Hi, our dealers keep asking for a free-standing, vision-guided machine that labels flat parts: plastic cards, phone covers, lids, small boards. Their customers run short batches and can't afford a fixture for each part. We'd build about 100 a year. Parts arrive loose on a belt, left to right, 30 to 140 mm wide, up to 180 mm long, 0.76 to 7 mm thick and up to 0.3 kg. The label may go anywhere on the part, at any angle, within 0.5 mm and 1 degree, and has to be smoothed down. I want 15 parts a minute. Some customers will also place thin plates with it, so it should carry 0.2 kg.

Labels are 20 to 50 mm long on webs up to 50 mm wide, in standard rolls: 76 mm core, 250 mm across. The backing of a whole roll has to be collected. The neighbouring belts stand 810 to 830 mm above the floor. Leave at least 450 mm of belt outside the body on the infeed side for loading by hand. Keep the whole thing within 1.85 m along the line, 1.45 m front to back and 1.9 m high, and under 250 kg. One fitter should be able to roll it into place. It gets 220 V, at most 1,200 W, and air at 0.5 MPa through an 8 mm tube.

Customers guard their own lines with a gate or light curtain, and our machine must stop with it. Jobs are taught on the machine with a full-size keyboard, a mouse and a 19.5 inch screen. Dealers do the service, so use parts they can get. We have to build it for about €8,000, labour included, or the dealers have no margin.

# The design

**Reaching any point on a loose part**

The label may land anywhere on a part that lies anywhere in its lane. A fixed applicator over the belt would need a fixture or a new setting for each part, so the label has to be carried: picked up, turned, and put down in x and y. A SCARA arm would do it, but takes a large share of €8,000. I choose a Cartesian robot with four axes and build its two long modules from bought rails, ball screws and servos. Complete bought modules would be quicker to design, but dearer at 100 machines a year.

The long travel runs front to back, from the label feeder behind the belt to the belt's front. If that axis rode on the other, 400 mm of it would hang in the air. So Y is fixed to the table on two risers, and the shorter X rides on it, reaching left. The strokes are 400 and 230 mm; between the limit switches 356 and 206 remain, enough for a part 180 long.

With the head, slide and payload at about 3 kg, the nozzle hangs up to 308 mm from Y's centreline. That is 9 N m, and the X arm's own overhang adds about 2: some 260 N a side on Y's 42 mm wide rail, which is little for such a guide, rated for several kN. Taking only the 13 mm X beam, as if it ran on to the nozzle 255 mm out, the sag is 0.13 mm. At the front stop, Y's carriage stands 227 mm ahead of the nearer riser. There the moving 9 kg bend the channel by about 0.1 mm at the nozzle, and the 11 N m twist it by roughly 1 mrad, which is another 0.3 mm. Nearly all of this is vertical, and the nozzle's 4 mm of sprung travel takes it up.

Fifteen parts a minute means 4 s each. At 1 m/s and 5 m/s², the three long moves take about 1.4 s and the Z strokes 0.9 s, which leaves 1.7 s for pictures and vacuum. A 400 W servo on a 20 mm lead gives 2π × 1.27 × 0.9 / 0.02 = 359 N at 1 m/s. Accelerating 9 kg needs 45 N, and screw and rotor perhaps 30 more. The spare force is for stopping: about 7.5 J at full speed needs 21 mm at the rated force and 7 at the peak of 1,050 N, and Y's switches trip 22 mm before the bumpers. Both axes use the same motor, so a dealer stocks one.

Z and R move little, so steppers do. At the bottom Z works against 18 N from its lift spring and 20 N from the sprung nozzle, less 7 N of weight: 31 N, against 50. The spring replaces a brake. R turns the nozzle directly; a 0.2 kg plate 60 mm square, brought to 720 degrees/s in 0.1 s, needs 0.015 N m of its 0.3. A pin through both walls of the nozzle's stem has 0.03 mm of play and holds the angle within 0.15 degrees.

One camera looks down from a hood, about 700 mm above the belt, and finds the part. A second looks up through the table and sees how the label sits on the nozzle. The upper one hangs on a 9.53 mm steel arm from a frame tube, clear of the hood's thin sheet.

**Thin cards, thick lids**

A bank card slips under any guide that stands more than 0.76 mm above the belt. The belt therefore runs 0.3 mm below the rails' top faces, on which the guide plates slide. Each is locked by two knobs, and the lane closes to 20 mm.

After labelling, a silicone roller smooths the label. It trails on two arms and presses with its own 6 N (0.56 kg of steel core, 0.06 kg of sleeve). A sprung roller would press harder on thick parts than on thin ones. The belt can only drive a part under it if the step is low: at friction 0.3 and a 13 mm radius, 13 × (1 − cos 16.7°) = 0.55 mm. So a screw sets the roller's rest height for each job. The roller's rod clears the belt by 8.6 mm.

The front arm limits thick parts to the lane behind it, 162 mm wide. The frontmost 37 mm of belt also lies outside the nozzle's reach. I accept that for parts of 140 mm.

The belt's stepper gives 2 N m at a 36 mm roller through a 2:1 toothed belt: 111 N of pull. Eight parts, the belt's upper run and the press roller need about 11 N.

**A label that waits in the right place**

A roll on top of a 1.7 m machine would reach 1.95 m and have to be lifted overhead. Behind the cabinet it hangs about a metre up on a plain 12 mm shaft. The web runs under a drag leaf to a hardened blade, the backing turns back sharply, and the label slides onto a ribbed, non-stick platform. The peel edge lies exactly under the nozzle at Y's rear limit switch, so every label can be picked at its middle.

A stainless steel capstan pulls the backing. The nip presses with about 38 N, so it pulls 11 N at friction 0.3; I estimate 6 N of web tension at most. The spool's 170 mm flange takes 310 m of backing 0.06 mm thick, which coils to 157 mm.

A full roll would run on after each feed. A hub brake would have to be fitted at every roll change, so a leaf spring presses felt shoes up against the rim instead. Unloaded, the shoes stand 6 mm above the underside of an empty core, so they touch every roll.

**Cabinet, making and wiring**

The cabinet and hood are mostly 40 mm square tube and 1.52 mm sheet, sawn, laser-cut, folded and welded: no tools to pay for at 100 a year. The table is one routed 20 mm aluminium plate, so robot, feeder and conveyor share one face. Carriages, bearing blocks and motor brackets are milled. The two module channels are the exception, since a 500 mm trough milled from solid is mostly chips; they get extrusion dies, and only the rail seat, underside and ends are milled. Dowels locate the channels, one of each pair in a slot so that their distance may vary.

Bought parts are standard: NEMA steppers, 22 mm panel devices, C-mount cameras, miniature guides and common bearings. The robot's leads run in a flexible conduit beside Y and a spiral wrap behind X.

A two-channel safety relay takes both stop buttons and the line's guard. It stops the steppers at once, lets the servos brake, then cuts their power. Only the reset button restores it.

The cabinet is welded and coated first, and the loaded electrical plate is lowered in before the table closes it. Feeder, conveyor and both modules are built on the bench; the head is finished on the X carriage. The welded housing comes down over them, and its camera is then fitted from below. For service, two lift-off rear doors face the electrical plate, and screwed panels open the front, the hood's back and its underside.

**What holds and what is still open**

- Part sizes: met, with a lane of 20 to 162 mm and 8 mm of thickness, if the roller is set for each job. Part mass: met, 11 N of 111.
- Label anywhere, at any angle: met, 206 mm along the belt and the whole 162 mm lane.
- 0.5 mm and 1 degree: to be tested, with both cameras calibrated.
- 15 a minute: to be tested; motion takes about 2.3 s of 4.
- 0.2 kg: met by calculation, if the plate is picked near its middle, turned gently and moved at 2.5 m/s² an axis, half the labels' rate. 100 mm² at 60 kPa holds 6 N; at friction 0.3 the plate then needs 0.2 × (9.8 + 3.5 / 0.3) = 4.3 N. With that load and no power, Z weighs 7 + 2 = 9 N. The lift spring gives just that at the top and up to 18 N further down, so Z can sink a few millimetres at most.
- Labels and webs: met. The pad needs a label at least 16 mm long and wide, the platform is 60 long and the collars open to 64.
- Rolls and backing: the sizes fit; the unwind brake is to be tested.
- Belt height: met; the feet raise it from 808 to 830 mm.
- Infeed: met, 512 mm, of which the first 235 lie ahead of the guides.
- Size: met, about 1,640 × 1,280 × 1,700 mm, or 1,722 high on raised feet.
- Mass: about 210 kg, estimated; to be weighed. Rolling by one fitter: to be tried, on four swivel castors rated 100 kg each.
- Power: to be measured. The rated outputs add up to 2 × 400 + 240 + 120 + 20 = 1,180 W before losses, but the servos need only about 75 N of their 359, in short bursts: 75 W each at 1 m/s, which makes 530 W in all. Air: the 8 mm inlet and the regulator suit the supply, but it isn't shown that the ejector keeps its 60 kPa while the hose blows; the flow of both has to be worked out.
- Line guard: met, through its own socket. The bay itself is open, so the machine must not run without that guard.
- Keyboard, mouse and screen: met, with a full-size keyboard 450 mm wide, a USB mouse and a 19.5 inch monitor.
- Smoothing: to be tested, with 6 N of roller weight.
- Parts for dealers: met for motors, drives, guides and bearings, which are catalogue items; the interface board and the made pieces have to come from us.
- €8,000: not costed; parts have to be quoted and labour hours added up before release. Own modules, steppers for four of the six motors and untooled sheet metal serve it.

design.py (build123d, millimetres) builds the pieces and their assembly, and ends with product, the parts list, where each made piece names the folder of its shop programs. Its other words: bodies: what moves as one, the first standing still; joins: how the copies of a body hold; joints: a tree, each at 0 in the pose drawn; stops: copies that meet at the end of a range; couples: gears, screws, belts and cables; followers: pushed along until they touch; springs: their two ends; cables: drawn only; order: each copy with the way it comes from, and how far; show: about six seconds of the product at work; yearly: how many are made in a year; spec: the ratings, loads, sizes and flows of such a product; drives: what moves each axis; tools: tool points with their payload. Part 1 of 6:

FILE: design.py
"""Vision-guided flat labelling machine: cabinet, camera hood, conveyor, label feeder and a four-axis Cartesian robot."""

import math
from collections import defaultdict, namedtuple
from dataclasses import dataclass

from build123d import *


UP, DOWN, RIGHT, LEFT, BACK, FRONT = (0, 0, 1), (0, 0, -1), (1, 0, 0), (-1, 0, 0), (0, 1, 0), (0, -1, 0)
SIDES = (-1, 1)
CUT = Mode.SUBTRACT

# ---------------------------------------------------------------- sizes

# Sheet and plate gauges
LEAF, THIN, SKIN, STOUT, HEAVY, PLATE, QUARTER, THICK, SLAB = 0.3, 1.21, 1.52, 2.28, 3.04, 4.76, 6.35, 7.94, 9.53
EDGE_BREAK = 0.3  # on pieces too large to tumble, cut edges that a hand meets are ground or milled off at 45 degrees before the coat

# Metric screws (ISO 261, ISO 273, ISO 4762); set screws, studs and all screws on what moves go in with threadlocker
CAP, BUTTON, GRUB, HEX = "ISO4762", "ISO7380", "ISO4026", "ISO4017"
PITCH = {3: 0.5, 4: 0.7, 5: 0.8, 6: 1, 8: 1.25, 12: 1.75, 16: 2}
CLEARANCE = {3: 3.4, 4: 4.5, 5: 5.5, 6: 6.6, 8: 9}
CAP_HEAD = {3: 5.5, 4: 7, 5: 8.5, 6: 10, 8: 13}
COUNTERBORE = {3: 6, 4: 8, 5: 9.5, 6: 11, 8: 14}
HEX_KEY = {3: 2.5, 4: 3, 5: 4, 6: 5, 8: 6}
PANEL_THREAD, PANEL_HOLE, PANEL_KEY = 22, 22.4, (3.2, 12.9)  # IEC 60947-5-1 panel devices; the key notch's width, and its reach from the centre

# Ball bearings: bore, outside, width, outside of the inner ring
Bearing = namedtuple("Bearing", "bore outside width race")
BEARINGS = {"686": Bearing(6, 13, 5, 8.2), "688": Bearing(8, 16, 5, 10.6), "608": Bearing(8, 22, 7, 12.5), "6900": Bearing(10, 22, 6, 13.8),
            "6000": Bearing(10, 26, 8, 15.1), "7000": Bearing(10, 26, 16, 15.1), "7001": Bearing(12, 28, 16, 17.1)}
LEAD_IN, PIN_TIGHT = 0.5, 0.02  # a pressed m6 pin's hole is reamed this much under
RING_TIGHT, SLIP = 0.006, 0.04  # interference of a bearing's rings (k5, N7); play of a sliding shaft

# Coil springs
Spring = namedtuple("Spring", "wire outer active_coils free_length")
LIFT_SPRING = Spring(1.2, 15, 62, 101)  # 9 N with the slide up, 18 N with it down
FLOAT_SPRING = Spring(0.9, 10.5, 4, 18.5)  # 12 to 20 N
NIP_SPRING = Spring(1.4, 12, 6, 30)  # 38 N at the nip

# Motor faces: NEMA 17, NEMA 23 and the 60 mm servo flange (four holes on a 70 circle)
Motor = namedtuple("Motor", "square length holes pilot pilot_h shaft shaft_l flat")  # flat: depth of the shaft's flat, or of the servo's keyway
NEMA17, NEMA23, SERVO = Motor(42, 48, 31, 22, 2, 5, 24, 0.5), Motor(57, 76, 47.14, 38.1, 1.6, 8, 30, 0.5), Motor(60, 110, 49.5, 50, 3, 14, 30, 3)
HOLLOW17 = Motor(42, 40, 31, 22, 2, 8, 26, 0.5)
SERVO_FLANGE, SERVO_PLUGS, NEMA23_FLANGE, NEMA23_HOLE, PILOT_PLAY, FLAT = 8, (-70, -96), 5, 5.2, 0.2, 0.5

# Cabinet
WIDTH, DEPTH, HEIGHT = 800, 780, 1700
HALF = WIDTH / 2
INNER = HALF - SKIN
CABINET_Z, DECK_Z, TABLE_T, TABLE_Y = 114, 720, 20, 45
TABLE_Z = DECK_Z + TABLE_T
FLOOR_Z = CABINET_Z + STOUT
CABINET_H = DECK_Z - CABINET_Z
TUBE, TUBE_WALL, TUBE_R, SILL_H = 40, 2, 3, 60  # frame tubes
POST_X, POST_Y = INNER - TUBE / 2, (SKIN + TUBE / 2, DEPTH - SKIN - TUBE / 2)
TUBE_Z = (FLOOR_Z + TUBE / 2, DECK_Z - TUBE / 2)
FRAME_X = INNER - TUBE
PANEL_W, PANEL_GAP = 708, 1.2
FRONT_PANEL_Z, DOOR_WAY_Z, HOOD_PANEL_Z = (159, 622), (165, 665), (1210, 1680)  # rear openings
TAB_W, TAB_H, TAB_IN = 42, 35, 15
TAB_X = FRAME_X - TAB_W / 2
PAD, PAD_Y = 50, (130, 560)  # pads under the table
FOOT_X, FOOT_Y, CASTOR_X = 348, (70, DEPTH - 70), 232
FOOT_D, FOOT_PAD_H, FOOT_STEM, FOOT_H = 85, 5, 16, 140
FOOT_PLATE_X, FOOT_PLATE = 290, (216, 116)
CASTOR_H, CASTOR_WHEEL, CASTOR_TRAIL, CASTOR_TOP, CASTOR_HOLES = 104, 75, 34, 3, (72, 48)
CASTOR_SWIVEL = (20, 60, -55, 120)
SHELF_Y, SHELF_BACK, SHELF_Z, SHELF_EDGE, SHELF_ROOT_Z = -225, 42, 745, 46, 613
MAINS_PORT, AIR_PORT, AIR_THREAD = (612, 205), (672, 201), 14
ISOLATOR, GUARD_SOCKET, FAN_AT, FAN, FAN_HOLES, FAN_T, FAN_GUARD_T = (400, 630), (480, 630), (560, 520), 120, 105, 25, 2  # on the left wall
FRONT_STOP, REAR_STOP = (-150, 708), (290, 1189)  # emergency stops: beside the keyboard on the shelf's left cheek, and over the bay at the rear
STOP_LEAD, STOP_LEAD_HOLE, HAND_HOLE_AT, HAND_HOLE = (-315, 660), 10, (-335, 85), 64  # the front stop is wired through the apron and the front skin
DOOR_W, DOOR_H, DOOR_D, DOOR_GAP, HINGE_OUT, HINGE_Y, HINGE_SPAN, LATCH_AT = 362, 530, 15, 4, 7, 8, 380, (140, 212)
DOOR_X, DOOR_Z = (DOOR_W + DOOR_GAP) / 2, sum(DOOR_WAY_Z) / 2
HINGE_X = DOOR_X + DOOR_W / 2 + HINGE_OUT

# Upper housing
FASCIA_Y, BAY_W, BAY_Z, BAY_R = 360, 717, 1166, 20
COLUMN_Y = (FASCIA_Y + SKIN + TUBE / 2, POST_Y[1])
HOUSING_Y, HOUSING_D = (FASCIA_Y + DEPTH) / 2, DEPTH - FASCIA_Y
SOFFIT_Z, HOOD_R, GUSSET_R = 1490, 75, 95
SOFFIT_RIM, SOFFIT_R, SOFFIT_SCREWS = 42, 30, (345, (100, 320))
SILL_BOLTS, SILL_ACCESS = 220, 18
WINDOW_W, WINDOW_Z = 436, (1207, 1446)
WINDOW_NOTCHES = ((-21, 21, 12), (109, 229, 14))  # from, to, depth: for the monitor's badge and keys
MONITOR, MONITOR_Z, MONITOR_GAP, VESA = (466, 276, 40), 1323, 2, 100  # VESA 100
MONITOR_Y = FASCIA_Y + SKIN + MONITOR_GAP + MONITOR[2]
STRAP_L, STRAP_SCREWS, STRAP_SPACER = 700, 90, 10  # the spacers' length suits the monitor's depth
UPPER_CAMERA, CAMERA_PORT = (0, 235), 60
CAMERA_ARM_Z, CAMERA_ARM_Y, CAMERA_ARM_W = 1500, 275, 80  # the arm reaches forward from a tube between the front columns
LOWER_CAMERA, LOWER_PORT = (-135, 400), 46  # it takes in a label of 60 x 60 at the nozzle
CAMERA, CAMERA_L, CAMERA_Z, CAMERA_BACK, LENS_D, LENS_L, C_MOUNT = 29, 42, 50, 33, 30, 42, 25.4  # C-mount
RING_LIGHT, LENS_NOSE = (56, 18), 12  # the light screws onto the lens
START_BOX, KEY_SWITCH = (424, 925), (424, 872)
RESET_BUTTON = (424, 985)
HOSE_AT, HOSE_PATH = (-306, 380), ((0, 14), (4, 57), (18, 100), (41, 176), (59, 269), (77, 320), (86, 392))
GROMMET_HOLE, GROMMETS = 40, ((-320, 650), (235, 495), (20, 130), (325, 660))
DUCT_AT, DUCT = (-343, 735), (25, 84, 30)
AMPLIFIER_AT, AMPLIFIER_PLATE = (-220, 745), (104, 60)

# Conveyor
BELT_Y, ROLLER_Z, ROLLER_X = 187, 788, (-892, 706)
ROLLER_D, ROLLER_CROWN, CROWN_L, BELT_W, BELT_T = 36, 0.2, 40, 210, 1.7
BELT_TOP = ROLLER_Z + ROLLER_D / 2 + BELT_T  # 0.3 under the guides, so that they steer a card
PROFILE_W, PROFILE_H, PROFILE_CORE = 20, 40, 4.2  # 20 x 40 slot 6 profile
SLOT_MOUTH, SLOT_LIP, SLOT_W, SLOT_SHOULDER, SLOT_DEPTH = 6.2, 1.8, 11, 3.4, 6.1
RAIL_L, RAIL_IN = 1550, 107
RAIL_X, RAIL_OUT = sum(ROLLER_X) / 2, RAIL_IN + PROFILE_W
RAIL_MID, RAIL_TOP, RAIL_FOOT = RAIL_IN + PROFILE_W / 2, ROLLER_Z + PROFILE_H / 2, ROLLER_Z - PROFILE_H / 2
SLOT_Z = PROFILE_H / 4
TIE_X = (-848, 652)
END_T, END_H, END_NOSE, END_TAIL, END_SCREW = 10, 40, 18, 52, 44
ROLLER_FLOAT = 0.4  # the end plates slip over their bearings in G7 seats, with this much room behind the ring
BELT_MOTOR, DRIVE_PLATE_L, DRIVE_PLATE_DROP, GUARD_D = (107.5, -59), 145, 91, 37  # from the drive roller
BELT_SET = 1  # the motor shifts this much in its holes to tension the drive belt
BELT_PULLEYS, DRIVE_BELT_W, DRIVE_BELT_T, DRIVE_STUB = (15.2, 32.4), 9, 2, 25  # root diameters of 18 and 36 teeth HTD 3M
BRACKET_X, BRACKET_W, BRACKET_H, SEAT_L = 312, 30, 50, 44
KNOCK_OUT, KNOCK_OUT_PITCH, SIGHT_HOLE = 3, 15, 5
TENSION_BLOCK, TENSION_GAP, TONGUE, JACK_L = (20, 22), 4, (4.5, 6, 1.5), 40  # the jacks let out 4 and take up 12
SPARE_NUTS = {"upper": (-172, 143, 238), "lower": (-287, 336), "top": (-56,)}  # in the front rail's side slots, and on the rear rail
BED_FLANGE, BED_SCREWS = 18, (-660, -220, 220, 660)
GUIDE_X, GUIDE_L, GUIDE_TAIL, GUIDE_TAIL_W, GUIDE_LEAD, GUIDE_KNOBS = (-677, 439), 201, 46, 34, (97, 24), (111, 173)
FRONT_GUIDE_W, REAR_GUIDE_W, GUIDE_EDGE, GUIDE_LAND, KNOB_STUD = 132, 82, 13, 17, 5
EXIT_SENSOR_X, SENSOR_SPACER = 521, 70
BEAM_Z, BEAM_WAY = RAIL_TOP + 0.3, (QUARTER, 2)  # the exit sensor's beam skims the rail, in a groove under the rear guide
# The press roller trails on its arms and presses with its own weight, 6 N. A screw sets how low it rests; parts to 8 thick pass, and the post comes off for thicker ones
PRESS_X, PRESS_Y, PRESS_GAP, PRESS_L, PRESS_D, PRESS_CORE = 311, 238, 0.6, 226, 26, 20
PRESS_Z = BELT_TOP + PRESS_GAP + PRESS_D / 2
PRESS_ARM, PRESS_ARM_H, PRESS_ARM_T, PRESS_TAIL, PRESS_TAIL_R, PRESS_ROD = 25, 18, 8, 11, 2, 10
PRESS_POST, PRESS_POST_TOP, PRESS_LEDGE, PIVOT_SPAN, HEIGHT_SCREW_AT, HEIGHT_SCREW_L = (34, 18), 15, 12, 10, 12, 30
PRESS_POST_Y = PRESS_Y + PRESS_L / 2 + 2 + PRESS_ARM_T + PRESS_POST[1] / 2
PRESS_FRONT = PRESS_Y - PRESS_L / 2 - 1 - PRESS_ARM_T
PRESS_ROD_L, SLEEVE_BORE = PRESS_POST_Y + PRESS_POST[1] / 2 - PRESS_FRONT, PRESS_CORE - 0.5

# Linear modules: x runs from the idle end of the channel to the motor
Guide = namedtuple("Guide", "rail_w rail_h pitch rows block_w block_l height holes")
Nut = namedtuple("Nut", "d length flange flats flange_t circle")
MGW15H, MGW12H, MGN12H = Guide(42, 9.5, 40, (-11.5, 11.5), 60, 74, 16, (35, 45)), Guide(24, 8.5, 40, (0,), 40, 60, 14, (28, 28)), Guide(12, 8, 25, (0,), 27, 45, 13, (20, 20))
RAIL_SINK, RAIL_EDGE, RAIL_ROOM = 4.5, 1.5, 1  # the rail lies in a milled seat, against its edge on one side
END_BLOCK_T, BEARING_BLOCK_T, BRACKET_L, LEDGE = 12, 22, 54, 7.5
CAP_D, CAP_T, CAP_SCREWS, CAP_RECESS, SPIGOT = 44, 4, 26, 7, 1.5
BEARING_NIP = 0.4  # the cap stands off its block, so that its spigot always clamps the bearings
IDLE_FLOAT, IDLE_PLAY = 1, 0.02  # the idle bearing slides in a G7 seat
COUPLING_D, COUPLING_L, COUPLING_AT, COUPLING_SEAT, COUPLING_SCREWS, COUPLING_ROOM, COUPLING_WINDOW = 32, 28, 8, 12, (6, 22), 36, (26, 11)
WING_W, WING_OUT, WING_SCREWS, DOWEL, DOWEL_L, DOWEL_HOLE_L = 12, 9, 42, 4, 12, 8
DOWEL_SLOT, DOWEL_SLOT_DEPTH = (5, DOWEL + 0.03), 7  # the second dowel of each pair stands in a slot, so that their distance may scatter
BUMPER_D, BUMPER_SHORT, BUMPER_LONG = 10, 5, 15
SWITCH_L, SWITCH_W, SWITCH_H, SWITCH_FOOT, SWITCH_HOLES, FLAG_TIP, FLAG_SPARE, HOME_BACK = 26, 13, 20, 3, 18, 12, 4, 30


@dataclass(frozen=True)
class Module:
    name: str
    length: float
    width: float
    wall: float
    wall_h: float
    floor: float
    axis_z: float  # of the ball screw
    deck_z: float  # top of the carriage under the cover
    cover_z: float
    cover_lip: float
    top_z: float  # of the carriage's wings
    carriage_l: float
    carriage_x: float
    guide: Guide
    screw_d: float
    nut: Nut
    fixed: str
    idle: str
    bolt: int
    switch_side: int
    overrun: float  # from where a limit switch trips to the bumpers: enough to stop from full speed at the rated force

    @property
    def blade_half(self):
        return (self.overrun + FLAG_SPARE) / 2

    @property
    def stroke(self):
        return [BUMPER_SHORT + self.carriage_l / 2 - self.carriage_x, self.length - BUMPER_LONG - self.carriage_l / 2 - self.carriage_x]

    @property
    def wing_y(self):
        return self.width / 2 + WING_OUT - WING_W / 2

    @property
    def seat_z(self):
        return self.floor + self.guide.height

    @property
    def cover_half(self):
        return self.wing_y - WING_W / 2 - 2


LEAD = 20
YM = Module("Y", length=500, width=88, wall=8, wall_h=42, floor=6, axis_z=38, deck_z=55, cover_z=61, cover_lip=5, top_z=76, carriage_l=80, carriage_x=418,
            guide=MGW15H, screw_d=16, nut=Nut(28, 35, 48, 40, 10, 38), fixed="7001", idle="6000", bolt=4, switch_side=-1, overrun=22)
XM = Module("X", length=312, width=60, wall=7, wall_h=35, floor=5, axis_z=33, deck_z=48.5, cover_z=50, cover_lip=0, top_z=56, carriage_l=62, carriage_x=174,
            guide=MGW12H, screw_d=12, nut=Nut(22, 30, 40, 30, 8, 32), fixed="7000", idle="608", bolt=3, switch_side=1, overrun=12)
Y_X, Y_START, Y_Z, X_START = 158, 162, 864, -176
Y_BEAM, X_BEAM = (30, 530, -64, 44, 10), (66, 446, -32, 66, 13)  # x from, to; y from, to; thickness
BEAM_SCREWS, BEAM_DOWELS = {"Y": (190, 240, 360, 440), "X": (80, 160, 240)}, {"Y": (210, 420), "X": (100, 220)}
ARM_Y, X_Z = Y_START + YM.carriage_x, Y_Z + YM.top_z + X_BEAM[4]
RISER_Y, RISER_T = (447, 652), 25
RISER_H = Y_Z - Y_BEAM[4] - TABLE_Z
CONDUIT, WRAP, CLAMP_T, CLAMP_H, CLAMP_EYE, CLAMP_EDGE, LOOM_FOOT = 21, 12, 12, 42, 28, 4, 560
CLAMP_SIZES = {"Conduit clamp": (36, CONDUIT), "Cable clamp": (30, WRAP)}

# Head: origin on the nozzle's axis
HEAD_X, HEAD_Y, HEAD_Z = -12, 470, 928
HEAD_W, HEAD_H, HEAD_FRONT, HEAD_PLATE_Y, HEAD_PLATE_T = 85, 203, -50, 57, 8
HEAD_BACK = HEAD_PLATE_Y + HEAD_PLATE_T
VENT_Z, VENT_Y, VENT, VENT_LEAN = (88, 136), (-26, -2, 22), (38, 6), 18
SADDLE_W, SADDLE_T, SADDLE_BACK = 70, 14, 80
SADDLE_FRONT, SADDLE_Z = HEAD_Y + HEAD_BACK - ARM_Y, X_Z + XM.top_z
Z_STROKE, Z_RAIL_X, Z_RAIL_Z, Z_RAIL_L, Z_BLOCK_Z = 65, -8, 7, 125, 102
Z_BELT_X, Z_BELT_Y, Z_IDLER_Z, Z_MOTOR_Z, Z_IDLER_SET = 20, 41, 24, 174, 3
GT2_ROOT, GT2_W, GT2_T, GT2_PITCH, GT2_BACK, GT2_TOOTH, PULLEY_HUB = 11.4, 6, 1.4, 2, 0.75, 1.2, 7  # pulleys of 20 teeth
SLIDE_X, SLIDE_Z, SLIDE_T, LUG_H = (-34, 9), (12, 124), 14, 22
SLIDE_Y = HEAD_PLATE_Y - MGN12H.height - SLIDE_T
LUG_X = Z_BELT_X - GT2_ROOT / 2 - GT2_T
STOP_PIN, STOP_PIN_D = (-27, 24), 8
SPRING_X, SPRING_Y, SPRING_Z, ANCHOR_D, ANCHOR_HEAD = -30, 21, (16, 194), 6, 9
R_SHELF_T, BELT_CLAMP_T = 8, 5
HOLDER_D, HOLDER_H, HOLDER_NECK, HOLDER_NECK_H, HOLDER_Z = 38, 47, 20, 15, -48
STEM_D, STEM_OUT, STEM_IN, STEM_WAY, AIR_BORE, FLOAT, FLOAT_SPRING_L = 12, 5, 18, (8.5, 16), 4, 4, 12
STEM_BORE_L = STEM_IN + FLOAT_SPRING_L
KEY_PIN, KEY_PIN_L, KEY_PIN_Z, KEY_PLAY = 4, 18, 11, 0.03  # the pin crosses both walls of the stem: the nozzle keeps its angle within 0.15 degrees
NOZZLE_D, NOZZLE_BORE, NOZZLE_HEAD, NOZZLE_PAD_T, SEAL_GAP = 20, 3.5, 5, 2, 1.2
SEAL_D, SEAL_CORD, SEAL_WAY = 7, 1.5, 3
PAD_HOLE, PAD_SLOTS = 7, (16, 2.4)  # 100 mm2 of suction: 6 N at -60 kPa
NOZZLE_Z = HOLDER_Z - STEM_OUT - NOZZLE_HEAD
SHAFT_END_Z = SLIDE_Z[0] - HOLLOW17.shaft_l

# Label feeder. The web comes off the roll's underside and runs between the collars of the upper roller and under the drag leaf to the peel edge.
# The liner turns back under the blade, between capstan and pinch roller, over the tail roller, and onto the spool, which takes the 310 m of a 250 roll.
# All of this way is open to the left, where the loop is laid in round the motor cheek. Origin on the table under the middle of the peel edge; places are (y, z)
FEEDER_X, PEEL_Z, WEB_W = 50, 87, 24  # the collars are set for this web, and open to 64
PEEL_Y = HEAD_Y + YM.stroke[1] - YM.overrun  # under the nozzle at Y's rear limit switch, so that the shortest label lies within reach
FEEDER_W, FEEDER_SPAN, FEEDER_BASE_T, END_PLAY = 78, (-62, 240), 10, 0.6
CHEEK_T, CHEEK_H, CHEEK_HUMP, CHEEK_R = 8, 107, (78, 135), 7
BLADE_L, BLADE_T, BLADE_ANGLE, BLADE_LAND, BLADE_SCREWS = 70, 6, 25, 0.6, (32, 56)
CHEEK_SEAT = PEEL_Z - BLADE_T  # blade and platform lie on this one milled level, so their thicknesses set the step at the peel edge
PLATFORM_L, PLATFORM_T, PLATFORM_GAP, PLATFORM_SCREWS, PLATFORM_GROOVE = 60, 5.6, 2, 36, (6, 1, 8, 8)  # groove width, depth, pitch, count
PLATFORM_TOP = CHEEK_SEAT + PLATFORM_T
BRIDGE, BRIDGE_W, BRIDGE_T, LEAF_W = (88, 96), 14, 8, 36
CAPSTAN, CAPSTAN_D, PINCH_D, PINCH_L, PINCH_SQUEEZE = (50, 47), 24, 18, 40, 0.2
GEAR_MODULE, GEAR_TEETH, GEAR_W, GEAR_HUB, GEAR_LEAN = 1, (24, 48), 6, 8, 18
GEAR_SPAN = GEAR_MODULE * sum(GEAR_TEETH) / 2
FEED_MOTOR = (CAPSTAN[0] + GEAR_SPAN * math.cos(math.radians(GEAR_LEAN)), CAPSTAN[1] + GEAR_SPAN * math.sin(math.radians(GEAR_LEAN)))
GEAR_GUARD_AT, GEAR_GUARD, GEAR_GUARD_SPOTS, GUARD_SPACER = (60, 49), (92, 59, 20.5), ((-37, 19), (36, -19)), 20
MOTOR_CHEEK, MOTOR_CHEEK_FOOT, MOTOR_CHEEK_CHIN, MOTOR_LEAD, MOTOR_LEAD_HOLE = (14, 124), 24, 28, (84, 70), 8
CHEEK_SPACER_AT, CHEEK_SPACER, CHEEK_SPACER_SCREWS, CHEEK_SPACER_DOWELS = (114, 59), (12, 40), 13, 31
PINCH = (CAPSTAN[0], CAPSTAN[1] - (CAPSTAN_D + PINCH_D) / 2 + PINCH_SQUEEZE)
FORK_PIVOT, FORK_T, FORK_NECK, FORK_W, FORK_BAR = (-54, PINCH[1]), 14, 30, 60, (22, 36)
NIP_SPRING_Y, NIP_SEAT_D, NIP_SEATS = 27, 13, (4, 8)  # the seats' depths in base and fork
NIP_SPRING_L = PINCH[1] - FORK_T / 2 - FEEDER_BASE_T + sum(NIP_SEATS)
CAM_D, CAM_FLAT, CAM_FLAT_L, CAM_PLAY, CAM_STUB = 12, 2.5, 36, 0.5, 14  # a quarter turn off its flat opens the nip by 5, and it stays there
CAM = (-12, PINCH[1] + FORK_T / 2 + CAM_PLAY + CAM_D / 2 - CAM_FLAT)
WEB_ROLLERS, WEB_ROLLER_D, WEB_ROLLER_BORE, WEB_COLLAR, ROLLER_WASHER, FEEDER_ROD, FEEDER_STUB = ((118, 95), (275, 26)), 16, 8.2, (26, 6, 16.1), (12, 1), 8, 23
SPOOL, SPOOL_D, SPOOL_RIM, SPOOL_FLANGE_D, CORD_D, CORD_ROOT = (400, 52), 30, 16, 170, 3, 20
SPOOL_BRACKET, SPOOL_BRACKET_W, SPOOL_BRACKET_T = (-14, 20, 40), 24, 24  # nose, foot from and to
CLIP_WIRE, CLIP_LEG, CLIP_GROOVE, CLIP_PINCH = 3, 100, (3.2, 1), 0.2
CLIP_R = SPOOL_D / 2 - CLIP_GROOVE[1] + CLIP_WIRE / 2 - CLIP_PINCH

# Roll stand
ROLL_X, ROLL_Y, ROLL_Z, ROLL_BAR, ROLL_ARM_L = 175, 900, 1007, (30, 12), 225
ROLL_SHAFT, ROLL_SHAFT_L, COLLAR_D, COLLAR_L, COLLAR_CHAMFER = 12, 320, 27, 24, 3
COLLAR_X = [FEEDER_X + s * (WEB_W + COLLAR_L) / 2 for s in SIDES]

# Unwind brake. The roll hangs by its 76 core on the shaft, and a trailing leaf spring presses felt shoes up against its rim, so that it stops with the feed.
BRAKE_Z, BRAKE_REACH, BRAKE_BRACKET_W, BRAKE_BRACKET_R, BRAKE_CORNER = 818, 145, 26, 6, 2  # reach: from the shaft back to the leaf's foot
BRAKE_SEAT, BRAKE_SEAT_PLAY, BRAKE_SCREWS, BRAKE_STUDS, BRAKE_STUD = 2, 0.3, 16, 12, (4, 12)  # the bracket lies in a groove across the post
BRAKE_LEAF_L, BRAKE_LEAF_W, BRAKE_LEAF_T, BRAKE_KNEE, BRAKE_KNEE_R, BRAKE_RISE, BRAKE_EDGE_BREAK = 185, 20, 0.61, 17, 3, 32, 0.2
BRAKE_SHOE_R, BRAKE_SHOE_T = 15, BRAKE_LEAF_W / 2
BRAKE_X = ROLL_X + ROLL_BAR[1] / 2 - BRAKE_SEAT

# Electrics: places (x, z) on the plate and sizes (width, height, depth)
ELECTRIC_Y, ELECTRIC_PLATE = 296, (706, 590)
ELECTRIC_Z, ELECTRIC_FACE = sum(TUBE_Z) / 2, ELECTRIC_Y + QUARTER
DRIVE_Z, SERVO_DRIVE_X, SERVO_DRIVE, STEPPER_DRIVE_X, STEPPER_DRIVE = 570, (280, 215), (42, 150, 135), (130, 80, 30, -20), (34, 100, 76)
DIN_X, DIN_Z, DIN_L, DIN_W, DIN_H = -85, 370, 470, 35, 7.5  # EN 60715 top-hat rail
DIN_UNITS = {"Breaker": ([-292], (36, 82, 70)), "Contactor": ([-248, -200], (45, 78, 86)), "Safety relay": ([-150], (45, 100, 112)), "Power supply": ([-85], (63, 125, 114)),
             "Terminal row": ([20], (100, 48, 42)), "Fuse row": ([105], (66, 62, 58))}
FILTER_AT, FILTER, VALVE_AT, VALVE, REGULATOR_AT, REGULATOR = (-292, 230), (50, 70, 32), (190, 240), (22, 66, 30), (280, 260), (40, 40, 50)
BOARD_AT, BOARD, BOARD_HOLES, BOARD_T, SPACER_H = (-215, 570), (160, 80), (150, 70), 1.6, 10
PLUG_ROW = 34
BOARD_PLUGS = {"card": (0, 0), **{name: (x, PLUG_ROW) for name, x in {"arm": -55, "Y switches": -32, "exit sensor": -15, "fibre": 15, "key": 30, "start": 45, "stop": 60}.items()},
               **{name: (x, -PLUG_ROW) for name, x in {"supply": -62, "ejector": -18, "blow valve": 12, "upper light": 28, "lower light": 44, "fan": 62}.items()}}
PC_AT, PC, EARTH_AT, INLET_EARTH_AT, EARTH_WASHER = (-20, 530), (300, 230, 95), (240, 540), (240, 612), 0.5
EAR, EAR_T, LUG_T, DOOR_BOND = 12, 2, 1, (130, -215)

# ---------------------------------------------------------------- where each copy sits, and what fastens it

PLACES, BODY, HOLES, SCREWED = defaultdict(list), {}, defaultdict(list), []
Drilling = namedtuple("Drilling", "at along d depth tap tap_depth sink sink_d reamed")
DowelSeats, DOWEL_SEATS = namedtuple("DowelSeats", "hole slot along wall"), defaultdict(list)
SCREW_NAMES = {CAP: "Cap screw", BUTTON: "Button screw", GRUB: "Set screw", HEX: "Hexagon screw"}
STANDARD = {}


def facing(point, z_dir, x_dir=None):
    return Location(Plane(origin=point, z_dir=z_dir, x_dir=x_dir or (BACK if z_dir[0] else RIGHT)))


def point(frame, *xyz):
    return tuple(round(v, 3) + 0.0 for v in (frame * Pos(*xyz)).position)


def way(frame, direction):
    return tuple(round(v, 6) + 0.0 for v in (frame * Pos(*direction)).position - frame.position)


def corners(width, height, z=0, x=0, y=0):
    return [(x + i * width / 2, y + j * height / 2, z) for i in SIDES for j in SIDES]


def place(piece, *frames, body="frame"):
    """Adds copies of a piece to a body, and gives their names."""
    first = len(PLACES[piece])
    PLACES[piece] += frames
    names = [f"{piece}-{first + k + 1}" for k in range(len(frames))]
    BODY.update(dict.fromkeys(names, body))
    return names


def every(*pieces):
    """The copies of these pieces; a copy's own name stands for itself."""
    return [name for piece in pieces for name in ([piece] if piece in BODY else [f"{piece}-{k + 1}" for k in range(len(PLACES[piece]))])]


def frame_of(copy):
    piece, _, number = copy.rpartition("-")
    return PLACES[piece][int(number) - 1]


def nearest(piece, frame):
    return min(every(piece), key=lambda copy: (frame_of(copy).position - frame.position).length)


def note_hole(copy, mouth, d, depth, tap=0, tap_depth=0, sink=0, sink_d=0, reamed=False):
    own = frame_of(copy).inverse() * mouth
    hole = Drilling(point(own, 0, 0, 0), way(own, DOWN), d, round(depth, 2), tap, round(tap_depth, 2), sink, sink_d, reamed)
    if hole not in HOLES[copy.rpartition("-")[0]]:
        HOLES[copy.rpartition("-")[0]].append(hole)


def tapped(piece, mouth, size, engaged=0, wall=0):
    """A tapped hole under the mouth: through a wall, or blind with room past the screw's tip."""
    thread = wall or math.ceil(2 * (engaged + 1.5 * PITCH[size])) / 2
    note_hole(nearest(piece, mouth), mouth, round(size - PITCH[size] + 0.01, 1), wall or thread + 2 * PITCH[size], size, thread)


def screw(kind, size, length, frame, owner, into):
    piece = f"{SCREW_NAMES[kind]} M{size}x{length}"
    STANDARD[piece] = f"{kind} M{size}x{length}"
    SCREWED.append((owner, into, place(piece, frame, body=BODY[owner])[0], way(frame, UP), length))


def fasten(piece, into, size, length, spots, grip, out=UP, sink=0, wall=0, kind=CAP, via=None, hole=0):
    """Screws at spots on a piece's face, through a grip, into another piece. via: a third piece in the grip, and where it begins."""
    for copy in every(piece):
        for spot in spots:
            face = frame_of(copy) * facing(spot, out)
            screw(kind, size, length, face * Pos(0, 0, -sink), copy, into)
            note_hole(copy, face, hole or CLEARANCE[size], via[1] if via else grip, sink=sink, sink_d=COUNTERBORE[size])
            if via:
                note_hole(nearest(via[0], face), face * Pos(0, 0, -via[1]), CLEARANCE[size], grip - via[1])
            if into == "T nut":
                place("T nut", facing(point(face, 0, 0, -grip), way(face, UP)))
            elif into.startswith("Lock nut"):
                place(into, face * facing((0, 0, -grip), DOWN), body=BODY[copy])
            else:
                tapped(into, face * Pos(0, 0, -grip), size, length + sink - grip, wall)


def set_screw(piece, size, length, centre, out, shaft_r, hub_r):
    """A set screw through a hub, its tip on the shaft."""
    for copy in every(piece):
        radial = frame_of(copy) * facing(centre, out)
        screw(GRUB, size, length, radial * Pos(0, 0, shaft_r + length), copy, "shaft")
        tapped(copy, radial * Pos(0, 0, hub_r), size, wall=hub_r - shaft_r / 2)


def stud(piece, into, frames, size, engaged=0, wall=0, body="frame"):
    """Copies of a part that screws in by a stud of its own."""
    place(piece, *frames, body=body)
    for frame in frames:
        tapped(into, frame, size, engaged, wall)


SEATED, SLIDING_RINGS, JACKS, DOWELS, KEYED, ON_PANEL = [], [], {}, defaultdict(list), defaultdict(list), defaultdict(list)


def bearing(number, frame, housing, shaft):
    outer, inner = place(f"Bearing {number} outer", frame, body=BODY[housing]) + place(f"Bearing {number} inner", frame, body=BODY[shaft])
    SEATED.append((housing, outer, inner, shaft))


def jack_screw(kind, length, reach, owner, face, wall):
    """An M4 adjusting screw, threaded all along, whose tip reaches so far past a face, and its lock nut on that face."""
    screw(kind, 4, length, face * Pos(0, 0, length - reach), owner, "jack")
    JACKS[owner] = SCREWED[-1][2], place("Jack nut", face, body=BODY[owner])[0]
    tapped(owner, face, 4, wall=wall)


def locate(piece, pins, wall=0):
    """A piece's seats for two dowels: a reamed hole, blind or through a wall, and a slot that points at it."""
    hole, slot = (frame_of(f"{piece}-1").inverse() * frame_of(pin) * Pos(0, 0, DOWEL_L / 2) for pin in pins)
    DOWEL_SEATS[piece].append(DowelSeats(point(hole, 0, 0, 0), point(slot, 0, 0, 0), way(hole, UP), wall))


def dowels(owner, into, faces, wall=0):
    """Two dowels, pressed halfway into a piece's face, locate another piece."""
    DOWELS[owner] += place("Dowel", *[face * Pos(0, 0, -DOWEL_L / 2) for face in faces], body=BODY[f"{owner}-1"])
    for face in faces:
        note_hole(f"{owner}-1", face, DOWEL - PIN_TIGHT, DOWEL_HOLE_L, reamed=True)
    locate(into, DOWELS[owner][-2:], wall)


def panel_mount(unit, panel, at):
    """A 22 mm device in a keyed hole, with its ring nut behind the sheet."""
    body = BODY[f"{panel}-1"]
    KEYED[panel].append(Plane(frame_of(f"{panel}-1").inverse() * at))
    ON_PANEL[panel] += place(unit, at, body=body) + place("Ring nut", at * facing((0, 0, -SKIN), DOWN), body=body)


def ears(size):
    return [(0, s * (size[1] + EAR) / 2, EAR_T) for s in SIDES]


def rail_spots(guide, length):
    count = int((length - 16) // guide.pitch)
    return [(length / 2 + (k - count / 2) * guide.pitch, y, guide.rail_h) for k in range(count + 1) for y in guide.rows]


# Cabinet
place("Floor", Pos(0, DEPTH / 2, CABINET_Z))
place("Post", *[Pos(s * POST_X, y, FLOOR_Z) for s in SIDES for y in POST_Y])
place("Cross tube", *[Pos(0, y, z) for z in TUBE_Z for y in POST_Y])
place("Side tube", *[Pos(s * POST_X, DEPTH / 2, z) for z in TUBE_Z for s in SIDES])
place("Foot plate", *[Pos(s * FOOT_PLATE_X, y, CABINET_Z - SLAB) * Rot(0, 0, 90 - 90 * s) for s in SIDES for y in FOOT_Y])
place("Table pad", *[Pos(s * (FRAME_X - PAD / 2), y, DECK_Z - SLAB) for s in SIDES for y in PAD_Y])
place("Front skin", Pos(0, 0, CABINET_Z))
place("Rear skin", Pos(0, DEPTH - SKIN, CABINET_Z))
place("Left skin", Pos(-HALF, 0, CABINET_Z))
place("Right skin", Pos(INNER, 0, CABINET_Z))
place("Shelf", Pos(0, 0, SHELF_Z))
APRON_RUN, APRON_RISE = -SHELF_Y - SKIN, SHELF_Z - SHELF_EDGE - SHELF_ROOT_Z
APRON_ANGLE = math.atan2(APRON_RISE, APRON_RUN)
place("Shelf apron", Pos(0, SHELF_Y + SKIN, SHELF_Z - SHELF_EDGE) * Rot(-math.degrees(APRON_ANGLE), 0, 0))
place("Blanking plug", PLACES["Shelf apron"][0] * facing((*HAND_HOLE_AT, 0), DOWN))
place("Lead grommet", facing((STOP_LEAD[0], SKIN, STOP_LEAD[1]), BACK))
FRONT_TABS = place("Panel tab", *[facing((s * TAB_X, SKIN, z), FRONT) for s in SIDES for z in (FRONT_PANEL_Z[0] + TAB_IN, SHELF_ROOT_Z - TAB_H)])
PLATE_TABS = place("Panel tab", *[facing((s * TAB_X, ELECTRIC_Y, z), BACK) for z in TUBE_Z for s in SIDES])
HOOD_TABS = place("Panel tab", *[facing((s * TAB_X, DEPTH - SKIN, z), BACK) for s in SIDES for z in (HOOD_PANEL_Z[0] + TAB_IN, HOOD_PANEL_Z[1] - TAB_IN)])
place("Front panel", facing((0, SKIN, sum(FRONT_PANEL_Z) / 2), FRONT))
place("Hood panel", facing((0, DEPTH - SKIN, sum(HOOD_PANEL_Z) / 2), BACK))
for panel, (low, high), step in (("Front panel", FRONT_PANEL_Z, 2), ("Hood panel", HOOD_PANEL_Z, 1)):
    fasten(panel, "Panel tab", 4, 6, corners(2 * TAB_X, high - low - 2 * TAB_IN, SKIN)[::step], SKIN, wall=PLATE, kind=BUTTON)
FEET = [Pos(s * FOOT_X, y, 0) for s in SIDES for y in FOOT_Y]
place("Levelling foot", *FEET)
place("Foot pad", *FEET)
stud("Foot nut", "Foot plate", [at * facing((0, 0, CABINET_Z - SLAB), DOWN) for at in FEET], FOOT_STEM, wall=SLAB)
for at in FEET:
    note_hole("Floor-1", at * Pos(0, 0, FLOOR_Z), FOOT_STEM + 2, STOUT)
CASTORS = [Pos(s * CASTOR_X, y, CABINET_Z - SLAB) for s in SIDES for y in FOOT_Y]
place("Castor plate", *CASTORS)
place("Castor fork", *[at * Rot(0, 0, turn) for at, turn in zip(CASTORS, CASTOR_SWIVEL)])
place("Castor wheel", *[at * facing((CASTOR_TRAIL, 0, CASTOR_WHEEL / 2 - CASTOR_H), BACK) for at in PLACES["Castor fork"]])
fasten("Castor plate", "Foot plate", 8, 12, corners(*CASTOR_HOLES, -CASTOR_TOP), CASTOR_TOP, DOWN, wall=SLAB)
DOORS = {"left": -1, "right": 1}
for hand, s in DOORS.items():
    place(f"{hand.title()} door", facing((s * DOOR_X, DEPTH + DOOR_D, DOOR_Z), FRONT), body=f"{hand} door")
    knuckles = [Pos(s * HINGE_X, DEPTH + HINGE_Y, DOOR_Z + k * HINGE_SPAN / 2) for k in SIDES]
    place("Hinge pin", *knuckles)
    place("Hinge socket", *[at * Rot(0, 0, 90 + 90 * s) for at in knuckles], body=f"{hand} door")
    latch = facing((s * (DOOR_X - LATCH_AT[0]), DEPTH + DOOR_D, DOOR_Z + LATCH_AT[1]), BACK, UP)
    panel_mount("Latch barrel", f"{hand.title()} door", latch)
    place("Latch spindle", latch, body=f"{hand} latch")
    place("Latch cam", latch * facing((0, 0, -DOOR_D - SKIN), DOWN), body=f"{hand} latch")
fasten("Latch cam", "Latch spindle", 5, 10, [(0, 0, 3)], 3)
for unit, spot in (("Isolator", ISOLATOR), ("Guard socket", GUARD_SOCKET), ("Stop button", FRONT_STOP)):
    panel_mount(unit, "Left skin", facing((-HALF, *spot), LEFT))
panel_mount("Mains inlet", "Right skin", facing((HALF, *MAINS_PORT), RIGHT))
place("Air inlet", facing((HALF, *AIR_PORT), RIGHT))
place("Air inlet nut", facing((INNER, *AIR_PORT), LEFT))
place("Fan", facing((-INNER, *FAN_AT), RIGHT))
fasten("Left skin", "Lock nut M4", 4, 35, [(0, y, z - CABINET_Z) for y, z, _ in corners(FAN_HOLES, FAN_HOLES, 0, *FAN_AT)], SKIN + FAN_T + FAN_GUARD_T, LEFT, kind=BUTTON, via=("Fan", SKIN))
FAN_NUTS = every("Lock nut M4")
place("Table", Pos(0, 0, DECK_Z))
fasten("Table", "Table pad", 8, 20, [(at.position.X, at.position.Y, TABLE_T) for at in PLACES["Table pad"]], TABLE_T, sink=8.5, wall=SLAB)
place("Grommet", *[Pos(x, y, TABLE_Z) for x, y in GROMMETS])
place("Keyboard", Pos(-109, -160, SHELF_Z))
place("Mouse mat", Pos(272, -118, SHELF_Z))
place("Mouse", Pos(240, -100, SHELF_Z + 2) * Rot(0, 0, 20))


# Electrics
def on_plate(x, z, lift=0):
    return facing((x, ELECTRIC_FACE + lift, z), BACK, LEFT)


place("Electrical plate", on_plate(0, ELECTRIC_Z, -QUARTER))
fasten("Electrical plate", "Panel tab", 4, 12, corners(2 * TAB_X, TUBE_Z[1] - TUBE_Z[0], QUARTER), QUARTER, wall=PLATE, kind=BUTTON)
PLATE_UNITS = {"Servo drive": (SERVO_DRIVE, [(x, DRIVE_Z) for x in SERVO_DRIVE_X]), "Stepper drive": (STEPPER_DRIVE, [(x, DRIVE_Z) for x in STEPPER_DRIVE_X]),
               "Mains filter": (FILTER, [FILTER_AT]), "Blow valve": (VALVE, [VALVE_AT]), "Air regulator": (REGULATOR, [REGULATOR_AT])}
for unit, (size, spots) in PLATE_UNITS.items():
    place(unit, *[on_plate(*spot) * Rot(0, 0, 90 * (unit == "Air regulator")) for spot in spots])
    fasten(unit, "Electrical plate", 4, 8, ears(size), EAR_T, wall=QUARTER, kind=BUTTON)
place("DIN rail", on_plate(DIN_X, DIN_Z))
fasten("DIN rail", "Electrical plate", 4, 6, [(k * (DIN_L / 2 - 10), 0, 1) for k in (-1, 0, 1)], 1, wall=QUARTER, kind=BUTTON)
for unit, (spots, size) in DIN_UNITS.items():
    place(unit, *[on_plate(x, DIN_Z, DIN_H) for x in spots])
place("Interface board", on_plate(*BOARD_AT, SPACER_H))
BOARD_SPOTS = [(i * BOARD_HOLES[0] / 2, j * BOARD_HOLES[1] / 2) for i in (-1, 0, 1) for j in SIDES]
stud("Board spacer", "Electrical plate", [on_plate(*BOARD_AT) * Pos(x, y) for x, y in BOARD_SPOTS], 3, wall=QUARTER)
fasten("Interface board", "Board spacer", 3, 6, [(x, y, BOARD_T) for x, y in BOARD_SPOTS], BOARD_T, kind=BUTTON)
PC_FEET = (PC[0] - 40, PC[1] + EAR)
FLOOR_TABS = place("Panel tab", *[Pos(*spot) for spot in corners(*PC_FEET, FLOOR_Z + PLATE, *PC_AT)],
                   Pos(*INLET_EARTH_AT, FLOOR_Z + PLATE) * Rot(0, 0, -90), Pos(*EARTH_AT, FLOOR_Z + PLATE) * Rot(0, 0, 180))
place("Computer", Pos(*PC_AT, FLOOR_Z + PLATE))
fasten("Computer", "Panel tab", 4, 6, corners(*PC_FEET, EAR_T), EAR_T, wall=PLATE, kind=BUTTON)

# Upper housing
place("Column", *[Pos(s * POST_X, y, TABLE_Z) for s in SIDES for y in COLUMN_Y])
place("Sill", *[Pos(s * POST_X, HOUSING_Y, TABLE_Z + SILL_H / 2) for s in SIDES])
fasten("Sill", "Table", 8, 16, [(0, s * SILL_BOLTS / 2, TUBE_WALL - SILL_H / 2) for s in SIDES], TUBE_WALL, wall=TABLE_T)
for s in SIDES:
    note_hole("Sill-1", frame_of("Sill-1") * Pos(0, s * SILL_BOLTS / 2, SILL_H / 2), SILL_ACCESS, TUBE_WALL)
place("Fascia", Pos(0, FASCIA_Y, TABLE_Z))
place("Rear fascia", Pos(0, DEPTH - SKIN, TABLE_Z))
place("Gusset cheek", Pos(-FRAME_X, FASCIA_Y, SOFFIT_Z), Pos(FRAME_X - SKIN, FASCIA_Y, SOFFIT_Z))
place("Gusset strip", *[Pos(s * POST_X, FASCIA_Y - GUSSET_R - SKIN, SOFFIT_Z - GUSSET_R - SKIN) for s in SIDES])
place("Bay ceiling", Pos(0, HOUSING_Y, BAY_Z + 2))
place("Soffit", Pos(0, 0, SOFFIT_Z))
place("Soffit panel", Pos(0, 0, SOFFIT_Z))
SOFFIT_SPOTS = [(s * SOFFIT_SCREWS[0], y) for s in SIDES for y in SOFFIT_SCREWS[1]]
SOFFIT_TABS = place("Panel tab", *[facing((*spot, SOFFIT_Z + SKIN), DOWN) for spot in SOFFIT_SPOTS])
fasten("Soffit panel", "Panel tab", 4, 6, [(*spot, 0) for spot in SOFFIT_SPOTS], SKIN, DOWN, wall=PLATE, kind=BUTTON)
place("Hood shell", Pos(0, 0, SOFFIT_Z))
place("Hood top", Pos(0, 0, HEIGHT - SKIN))
for unit, spot in (("Start box", START_BOX), ("Key switch", KEY_SWITCH), ("Reset button", RESET_BUTTON)):
    panel_mount(unit, "Hood shell", facing((-HALF, *spot), LEFT))
panel_mount("Stop button", "Rear fascia", facing((REAR_STOP[0], DEPTH, REAR_STOP[1]), BACK))
place("Monitor strap", facing((0, MONITOR_Y, MONITOR_Z), BACK, LEFT))
STRAP_TABS = place("Panel tab", *[PLACES["Monitor strap"][0] * Pos(*spot) for spot in corners(2 * TAB_X, STRAP_SCREWS, -STRAP_SPACER)])
stud("Strap spacer", "Panel tab", [frame_of(tab) for tab in STRAP_TABS], 4, wall=PLATE)
fasten("Monitor strap", "Strap spacer", 4, 6, corners(2 * TAB_X, STRAP_SCREWS, SKIN), SKIN, kind=BUTTON)
place("Monitor", facing((0, MONITOR_Y, MONITOR_Z), FRONT))
place("Monitor screen", PLACES["Monitor"][0] * Pos(0, sum(WINDOW_Z) / 2 - MONITOR_Z, MONITOR[2] - 3))
fasten("Monitor strap", "Monitor", 4, 8, corners(VESA, VESA, SKIN), SKIN, kind=BUTTON)
CAMERA_BEAM = place("Cross tube", Pos(0, COLUMN_Y[0], CAMERA_ARM_Z + SLAB + TUBE / 2))[0]
place("Camera arm", Pos(UPPER_CAMERA[0], CAMERA_ARM_Y, CAMERA_ARM_Z))
CAMERAS = [facing((*LOWER_CAMERA, DECK_Z), DOWN, LEFT), Pos(*UPPER_CAMERA, CAMERA_ARM_Z - HEAVY)]
place("Camera bracket", *CAMERAS)
place("Camera", *[at * Pos(0, 0, CAMERA_Z) for at in CAMERAS])
place("Lower lens", PLACES["Camera"][0])
place("Upper lens", PLACES["Camera"][1])
place("Ring light", CAMERAS[1] * Pos(0, 0, CAMERA_Z - LENS_L + LENS_NOSE - RING_LIGHT[1]))
for bracket, into, z, out, wall in (("Camera bracket-1", "Table", HEAVY, UP, TABLE_T), ("Camera bracket-2", "Camera arm", 0, DOWN, SLAB)):
    fasten(bracket, into, 5, 12, [(s * 11, CAMERA_BACK + 26, z) for s in SIDES], HEAVY, out, wall=wall)
fasten("Camera bracket", "Camera", 3, 8, [(x, CAMERA_BACK + HEAVY, z) for x, z, _ in corners(20, 22, y=CAMERA_Z + CAMERA_L / 2)], HEAVY, BACK)
place("Coaxial light", Pos(*LOWER_CAMERA, TABLE_Z))
COAXIAL = (56, 56, 46)
fasten("Coaxial light", "Table", 4, 10, ears(COAXIAL), EAR_T)
stud("Blow hose", "Table", [Pos(*HOSE_AT, TABLE_Z)], 12, wall=TABLE_T)
place("Hose nozzle", Pos(HOSE_AT[0] + HOSE_PATH[-1][0], HOSE_AT[1], TABLE_Z + HOSE_PATH[-1][1] + 6))
place("Cable duct", Pos(*DUCT_AT, TABLE_Z))
fasten("Cable duct", "Table", 4, 8, [(0, s * 28, 1.5) for s in SIDES], 1.5, kind=BUTTON)
place("Amplifier plate", Pos(*AMPLIFIER_AT, TABLE_Z))
fasten("Amplifier plate", "Table", 4, 16, [(s * 40, -18, THICK) for s in SIDES], THICK, kind=BUTTON)

AMPLIFIER = (18, 56, 24)
place("Fibre amplifier", Pos(AMPLIFIER_AT[0] + 4, AMPLIFIER_AT[1] + 8, TABLE_Z + THICK) * Rot(0, 0, 90))
fasten("Fibre amplifier", "Amplifier plate", 4, 8, ears(AMPLIFIER), EAR_T, wall=THICK, kind=BUTTON)

# Conveyor
place("Conveyor rail", *[Pos(RAIL_X, BELT_Y + s * RAIL_MID, ROLLER_Z) for s in SIDES])
place("Belt bed", Pos(RAIL_X, BELT_Y, ROLLER_Z + ROLLER_D / 2))
for s in SIDES:
    fasten("Belt bed", "T nut", 5, 6, [(x, s * (RAIL_IN - THIN), SLOT_Z - ROLLER_D / 2) for x in BED_SCREWS], THIN, (0, -s, 0), kind=BUTTON)
place("Conveyor tie", *[facing((x, BELT_Y, RAIL_FOOT - PROFILE_W / 2), RIGHT) for x in TIE_X])
fasten("Conveyor tie", "T nut", 5, 25, [(s * RAIL_MID, -PROFILE_W / 2, 0) for s in SIDES], PROFILE_W, FRONT, kind=BUTTON)
place("End plate", facing((ROLLER_X[0], BELT_Y - RAIL_IN - PROFILE_W, ROLLER_Z), FRONT), *[facing((ROLLER_X[1], BELT_Y + s * RAIL_OUT, ROLLER_Z), (0, s, 0), LEFT) for s in SIDES])
DRIVE_END = facing((ROLLER_X[0], BELT_Y + RAIL_OUT, ROLLER_Z), BACK)
DRIVE_MOTOR = DRIVE_END * Pos(BELT_MOTOR[0], -BELT_MOTOR[1])
place("Drive plate", DRIVE_END)
END_SINK = 5.2
for plate in ("End plate", "Drive plate"):
    fasten(plate, "T nut", 5, 10, [(END_SCREW, s * SLOT_Z, END_T) for s in SIDES], END_T, sink=END_SINK)
fasten("Drive plate", "T nut", 5, 10, [(DRIVE_PLATE_L - 15, s * SLOT_Z, END_T) for s in SIDES], END_T, sink=END_SINK)
place("Tension block", *[at * Pos(END_TAIL + TENSION_GAP + TENSION_BLOCK[0] / 2, -SLOT_Z) for at in PLACES["End plate"][1:]])
fasten("Tension block", "T nut", 5, 10, [(0, 0, END_T)], END_T, sink=END_SINK)
for pusher in every("Tension block"):
    heel = frame_of(pusher) * facing((TENSION_BLOCK[0] / 2, SLOT_Z, END_T / 2), RIGHT)
    jack_screw(HEX, JACK_L, TENSION_BLOCK[0] + TENSION_GAP, pusher, heel, TENSION_BLOCK[0] / 2)
    note_hole(pusher, heel * facing((0, 0, -TENSION_BLOCK[0]), DOWN), CLEARANCE[4], TENSION_BLOCK[0] / 2)
SPARES = place("T nut", *[facing((x, BELT_Y - RAIL_OUT, ROLLER_Z + s * SLOT_Z), FRONT) for slot, s in zip(("lower", "upper"), SIDES) for x in SPARE_NUTS[slot]],
               *[Pos(x, BELT_Y + RAIL_MID, RAIL_TOP) for x in SPARE_NUTS["top"]])
for spare in SPARES:
    screw(GRUB, 5, 6, frame_of(spare) * Pos(0, 0, 6 - SLOT_DEPTH), spare, "shaft")
place("Drive roller", facing((ROLLER_X[0], BELT_Y, ROLLER_Z), BACK), body="drive roller")
place("Idle roller", facing((ROLLER_X[1], BELT_Y, ROLLER_Z), BACK), body="idle roller")
for plate, roller in zip(every("Drive plate", "End plate"), ("Drive roller-1", "Drive roller-1", "Idle roller-1", "Idle roller-1")):
    bearing("6900", frame_of(plate), plate, roller)
SLIDING_RINGS += [outer for plate, outer, _, _ in SEATED if plate in every("End plate")]
place("Conveyor belt", facing((ROLLER_X[0], BELT_Y, ROLLER_Z), BACK))
place("Belt motor", DRIVE_MOTOR)
place("Belt motor shaft", DRIVE_MOTOR, body="belt rotor")
fasten("Belt motor", "Drive plate", 4, 12, corners(NEMA23.holes, NEMA23.holes, -NEMA23_FLANGE), NEMA23_FLANGE, DOWN, wall=END_T, hole=NEMA23_HOLE)
place("Motor pulley", DRIVE_MOTOR * Pos(0, 0, END_T + 1), body="belt rotor")
place("Roller pulley", DRIVE_END * Pos(0, 0, END_T + 1), body="drive roller")
for pulley in ("Motor pulley", "Roller pulley"):
    set_screw(pulley, 4, 5, (0, 0, PULLEY_HUB / 2), LEFT, NEMA23.shaft / 2 - FLAT, 9.5)
place("Drive belt", DRIVE_END * Pos(0, 0, END_T + PULLEY_HUB + 2.5 + DRIVE_BELT_W / 2) * Rot(0, 0, math.degrees(math.atan2(-BELT_MOTOR[1], BELT_MOTOR[0]))))
GUARD = (DRIVE_PLATE_L + END_NOSE + 2 * THIN + 1, DRIVE_PLATE_DROP + END_H / 2 + 2 * THIN + 0.6)
place("Drive guard", DRIVE_END * facing(((DRIVE_PLATE_L - END_NOSE) / 2, GUARD[1] / 2 - END_H / 2 - THIN, GUARD_D), DOWN))
fasten("Drive guard", "Drive plate", 3, 6, [(x, GUARD[1] / 2, GUARD_D - END_T / 2) for x in (-32, 38)], THIN, BACK, kind=BUTTON)
LEGS = [Pos(i * BRACKET_X, BELT_Y + s * RAIL_OUT, TABLE_Z) * Rot(0, 0, 90 + 90 * s) for s in SIDES for i in SIDES]
place("Conveyor seat", *LEGS)
place("Conveyor bracket", *[at * facing((0, 0, 0), FRONT) for at in LEGS])
SEAT_H = RAIL_FOOT - TABLE_Z
fasten("Conveyor seat", "Table", 6, 30, [(0, y, SEAT_H) for y in (21, 35)], SEAT_H, sink=8)
fasten("Conveyor bracket", "Conveyor seat", 5, 12, [(s * 7.5, 10, END_T) for s in SIDES], END_T, sink=END_SINK)
fasten("Conveyor bracket", "T nut", 5, 10, [(0, SEAT_H + SLOT_Z, END_T)], END_T, sink=END_SINK)
GUIDES = []
for end, x in zip(("entry", "exit"), GUIDE_X):
    for piece, s, width in (("Front guide", -1, FRONT_GUIDE_W), ("Rear guide", 1, REAR_GUIDE_W)):
        at, name = Pos(x, BELT_Y + s * RAIL_MID, RAIL_TOP), f"{end} {piece.lower()}"
        place("T nut", *[at * Pos(k, 0) for k in GUIDE_KNOBS])
        GUIDES.append((name, place(piece, at, body=name)[0], place("Guide knob", *[at * Pos(k, 0, PLATE) for k in GUIDE_KNOBS])[0], s, width - GUIDE_LAND))
place("Exit sensor", facing((EXIT_SENSOR_X, BELT_Y + RAIL_OUT + SENSOR_SPACER, ROLLER_Z + SLOT_Z), BACK, LEFT))
place("Sensor spacer", *[PLACES["Exit sensor"][0] * Pos(s * 17, 0, -SENSOR_SPACER) for s in SIDES])
fasten("Exit sensor", "T nut", 5, 90, [(s * 17, 0, 18) for s in SIDES], 18 + SENSOR_SPACER, sink=3)
place("Cable clip", facing((2, BELT_Y - RAIL_OUT, ROLLER_Z - SLOT_Z), FRONT))
fasten("Cable clip", "T nut", 5, 10, [(0, 0, END_T)], END_T, sink=END_SINK)
PRESS_PIVOT = PRESS_X - PRESS_ARM
place("Press post", Pos(PRESS_PIVOT, PRESS_POST_Y, TABLE_Z))
fasten("Table", "Press post", 5, 30, [(PRESS_PIVOT + s * 8, PRESS_POST_Y, 0) for s in SIDES], TABLE_T, DOWN)
place("Press rod", facing((PRESS_PIVOT, PRESS_FRONT, PRESS_Z), BACK), body="press arms")
for sunk in (PIVOT_SPAN, 0):
    bearing("6900", facing((PRESS_PIVOT, PRESS_POST_Y + PRESS_POST[1] / 2 - sunk, PRESS_Z), FRONT), "Press post-1", "Press rod-1")
place("Press arm", *[facing((PRESS_X, PRESS_Y + s * (PRESS_L / 2 + 1), PRESS_Z), (0, s, 0), LEFT) for s in SIDES], body="press arms")
set_screw("Press arm", 4, 5, (PRESS_ARM, 0, PRESS_ARM_T / 2), RIGHT, PRESS_ROD / 2 - FLAT, PRESS_TAIL)
jack_screw(GRUB, HEIGHT_SCREW_L, PRESS_ARM_H / 2 + PRESS_LEDGE, "Press arm-2", frame_of("Press arm-2") * facing((PRESS_ARM - HEIGHT_SCREW_AT, PRESS_ARM_H / 2, PRESS_ARM_T / 2), BACK), PRESS_ARM_H)
place("Press core", facing((PRESS_X, PRESS_Y, PRESS_Z), BACK), body="press roller")
place("Press sleeve", *PLACES["Press core"], body="press roller")
for arm in every("Press arm"):
    bearing("686", frame_of(arm), arm, "Press core-1")

# Linear modules
Y_FRAME, X_FRAME = Pos(Y_X, Y_START, Y_Z) * Rot(0, 0, 90), Pos(X_START, ARM_Y, X_Z)
FITTED = {}
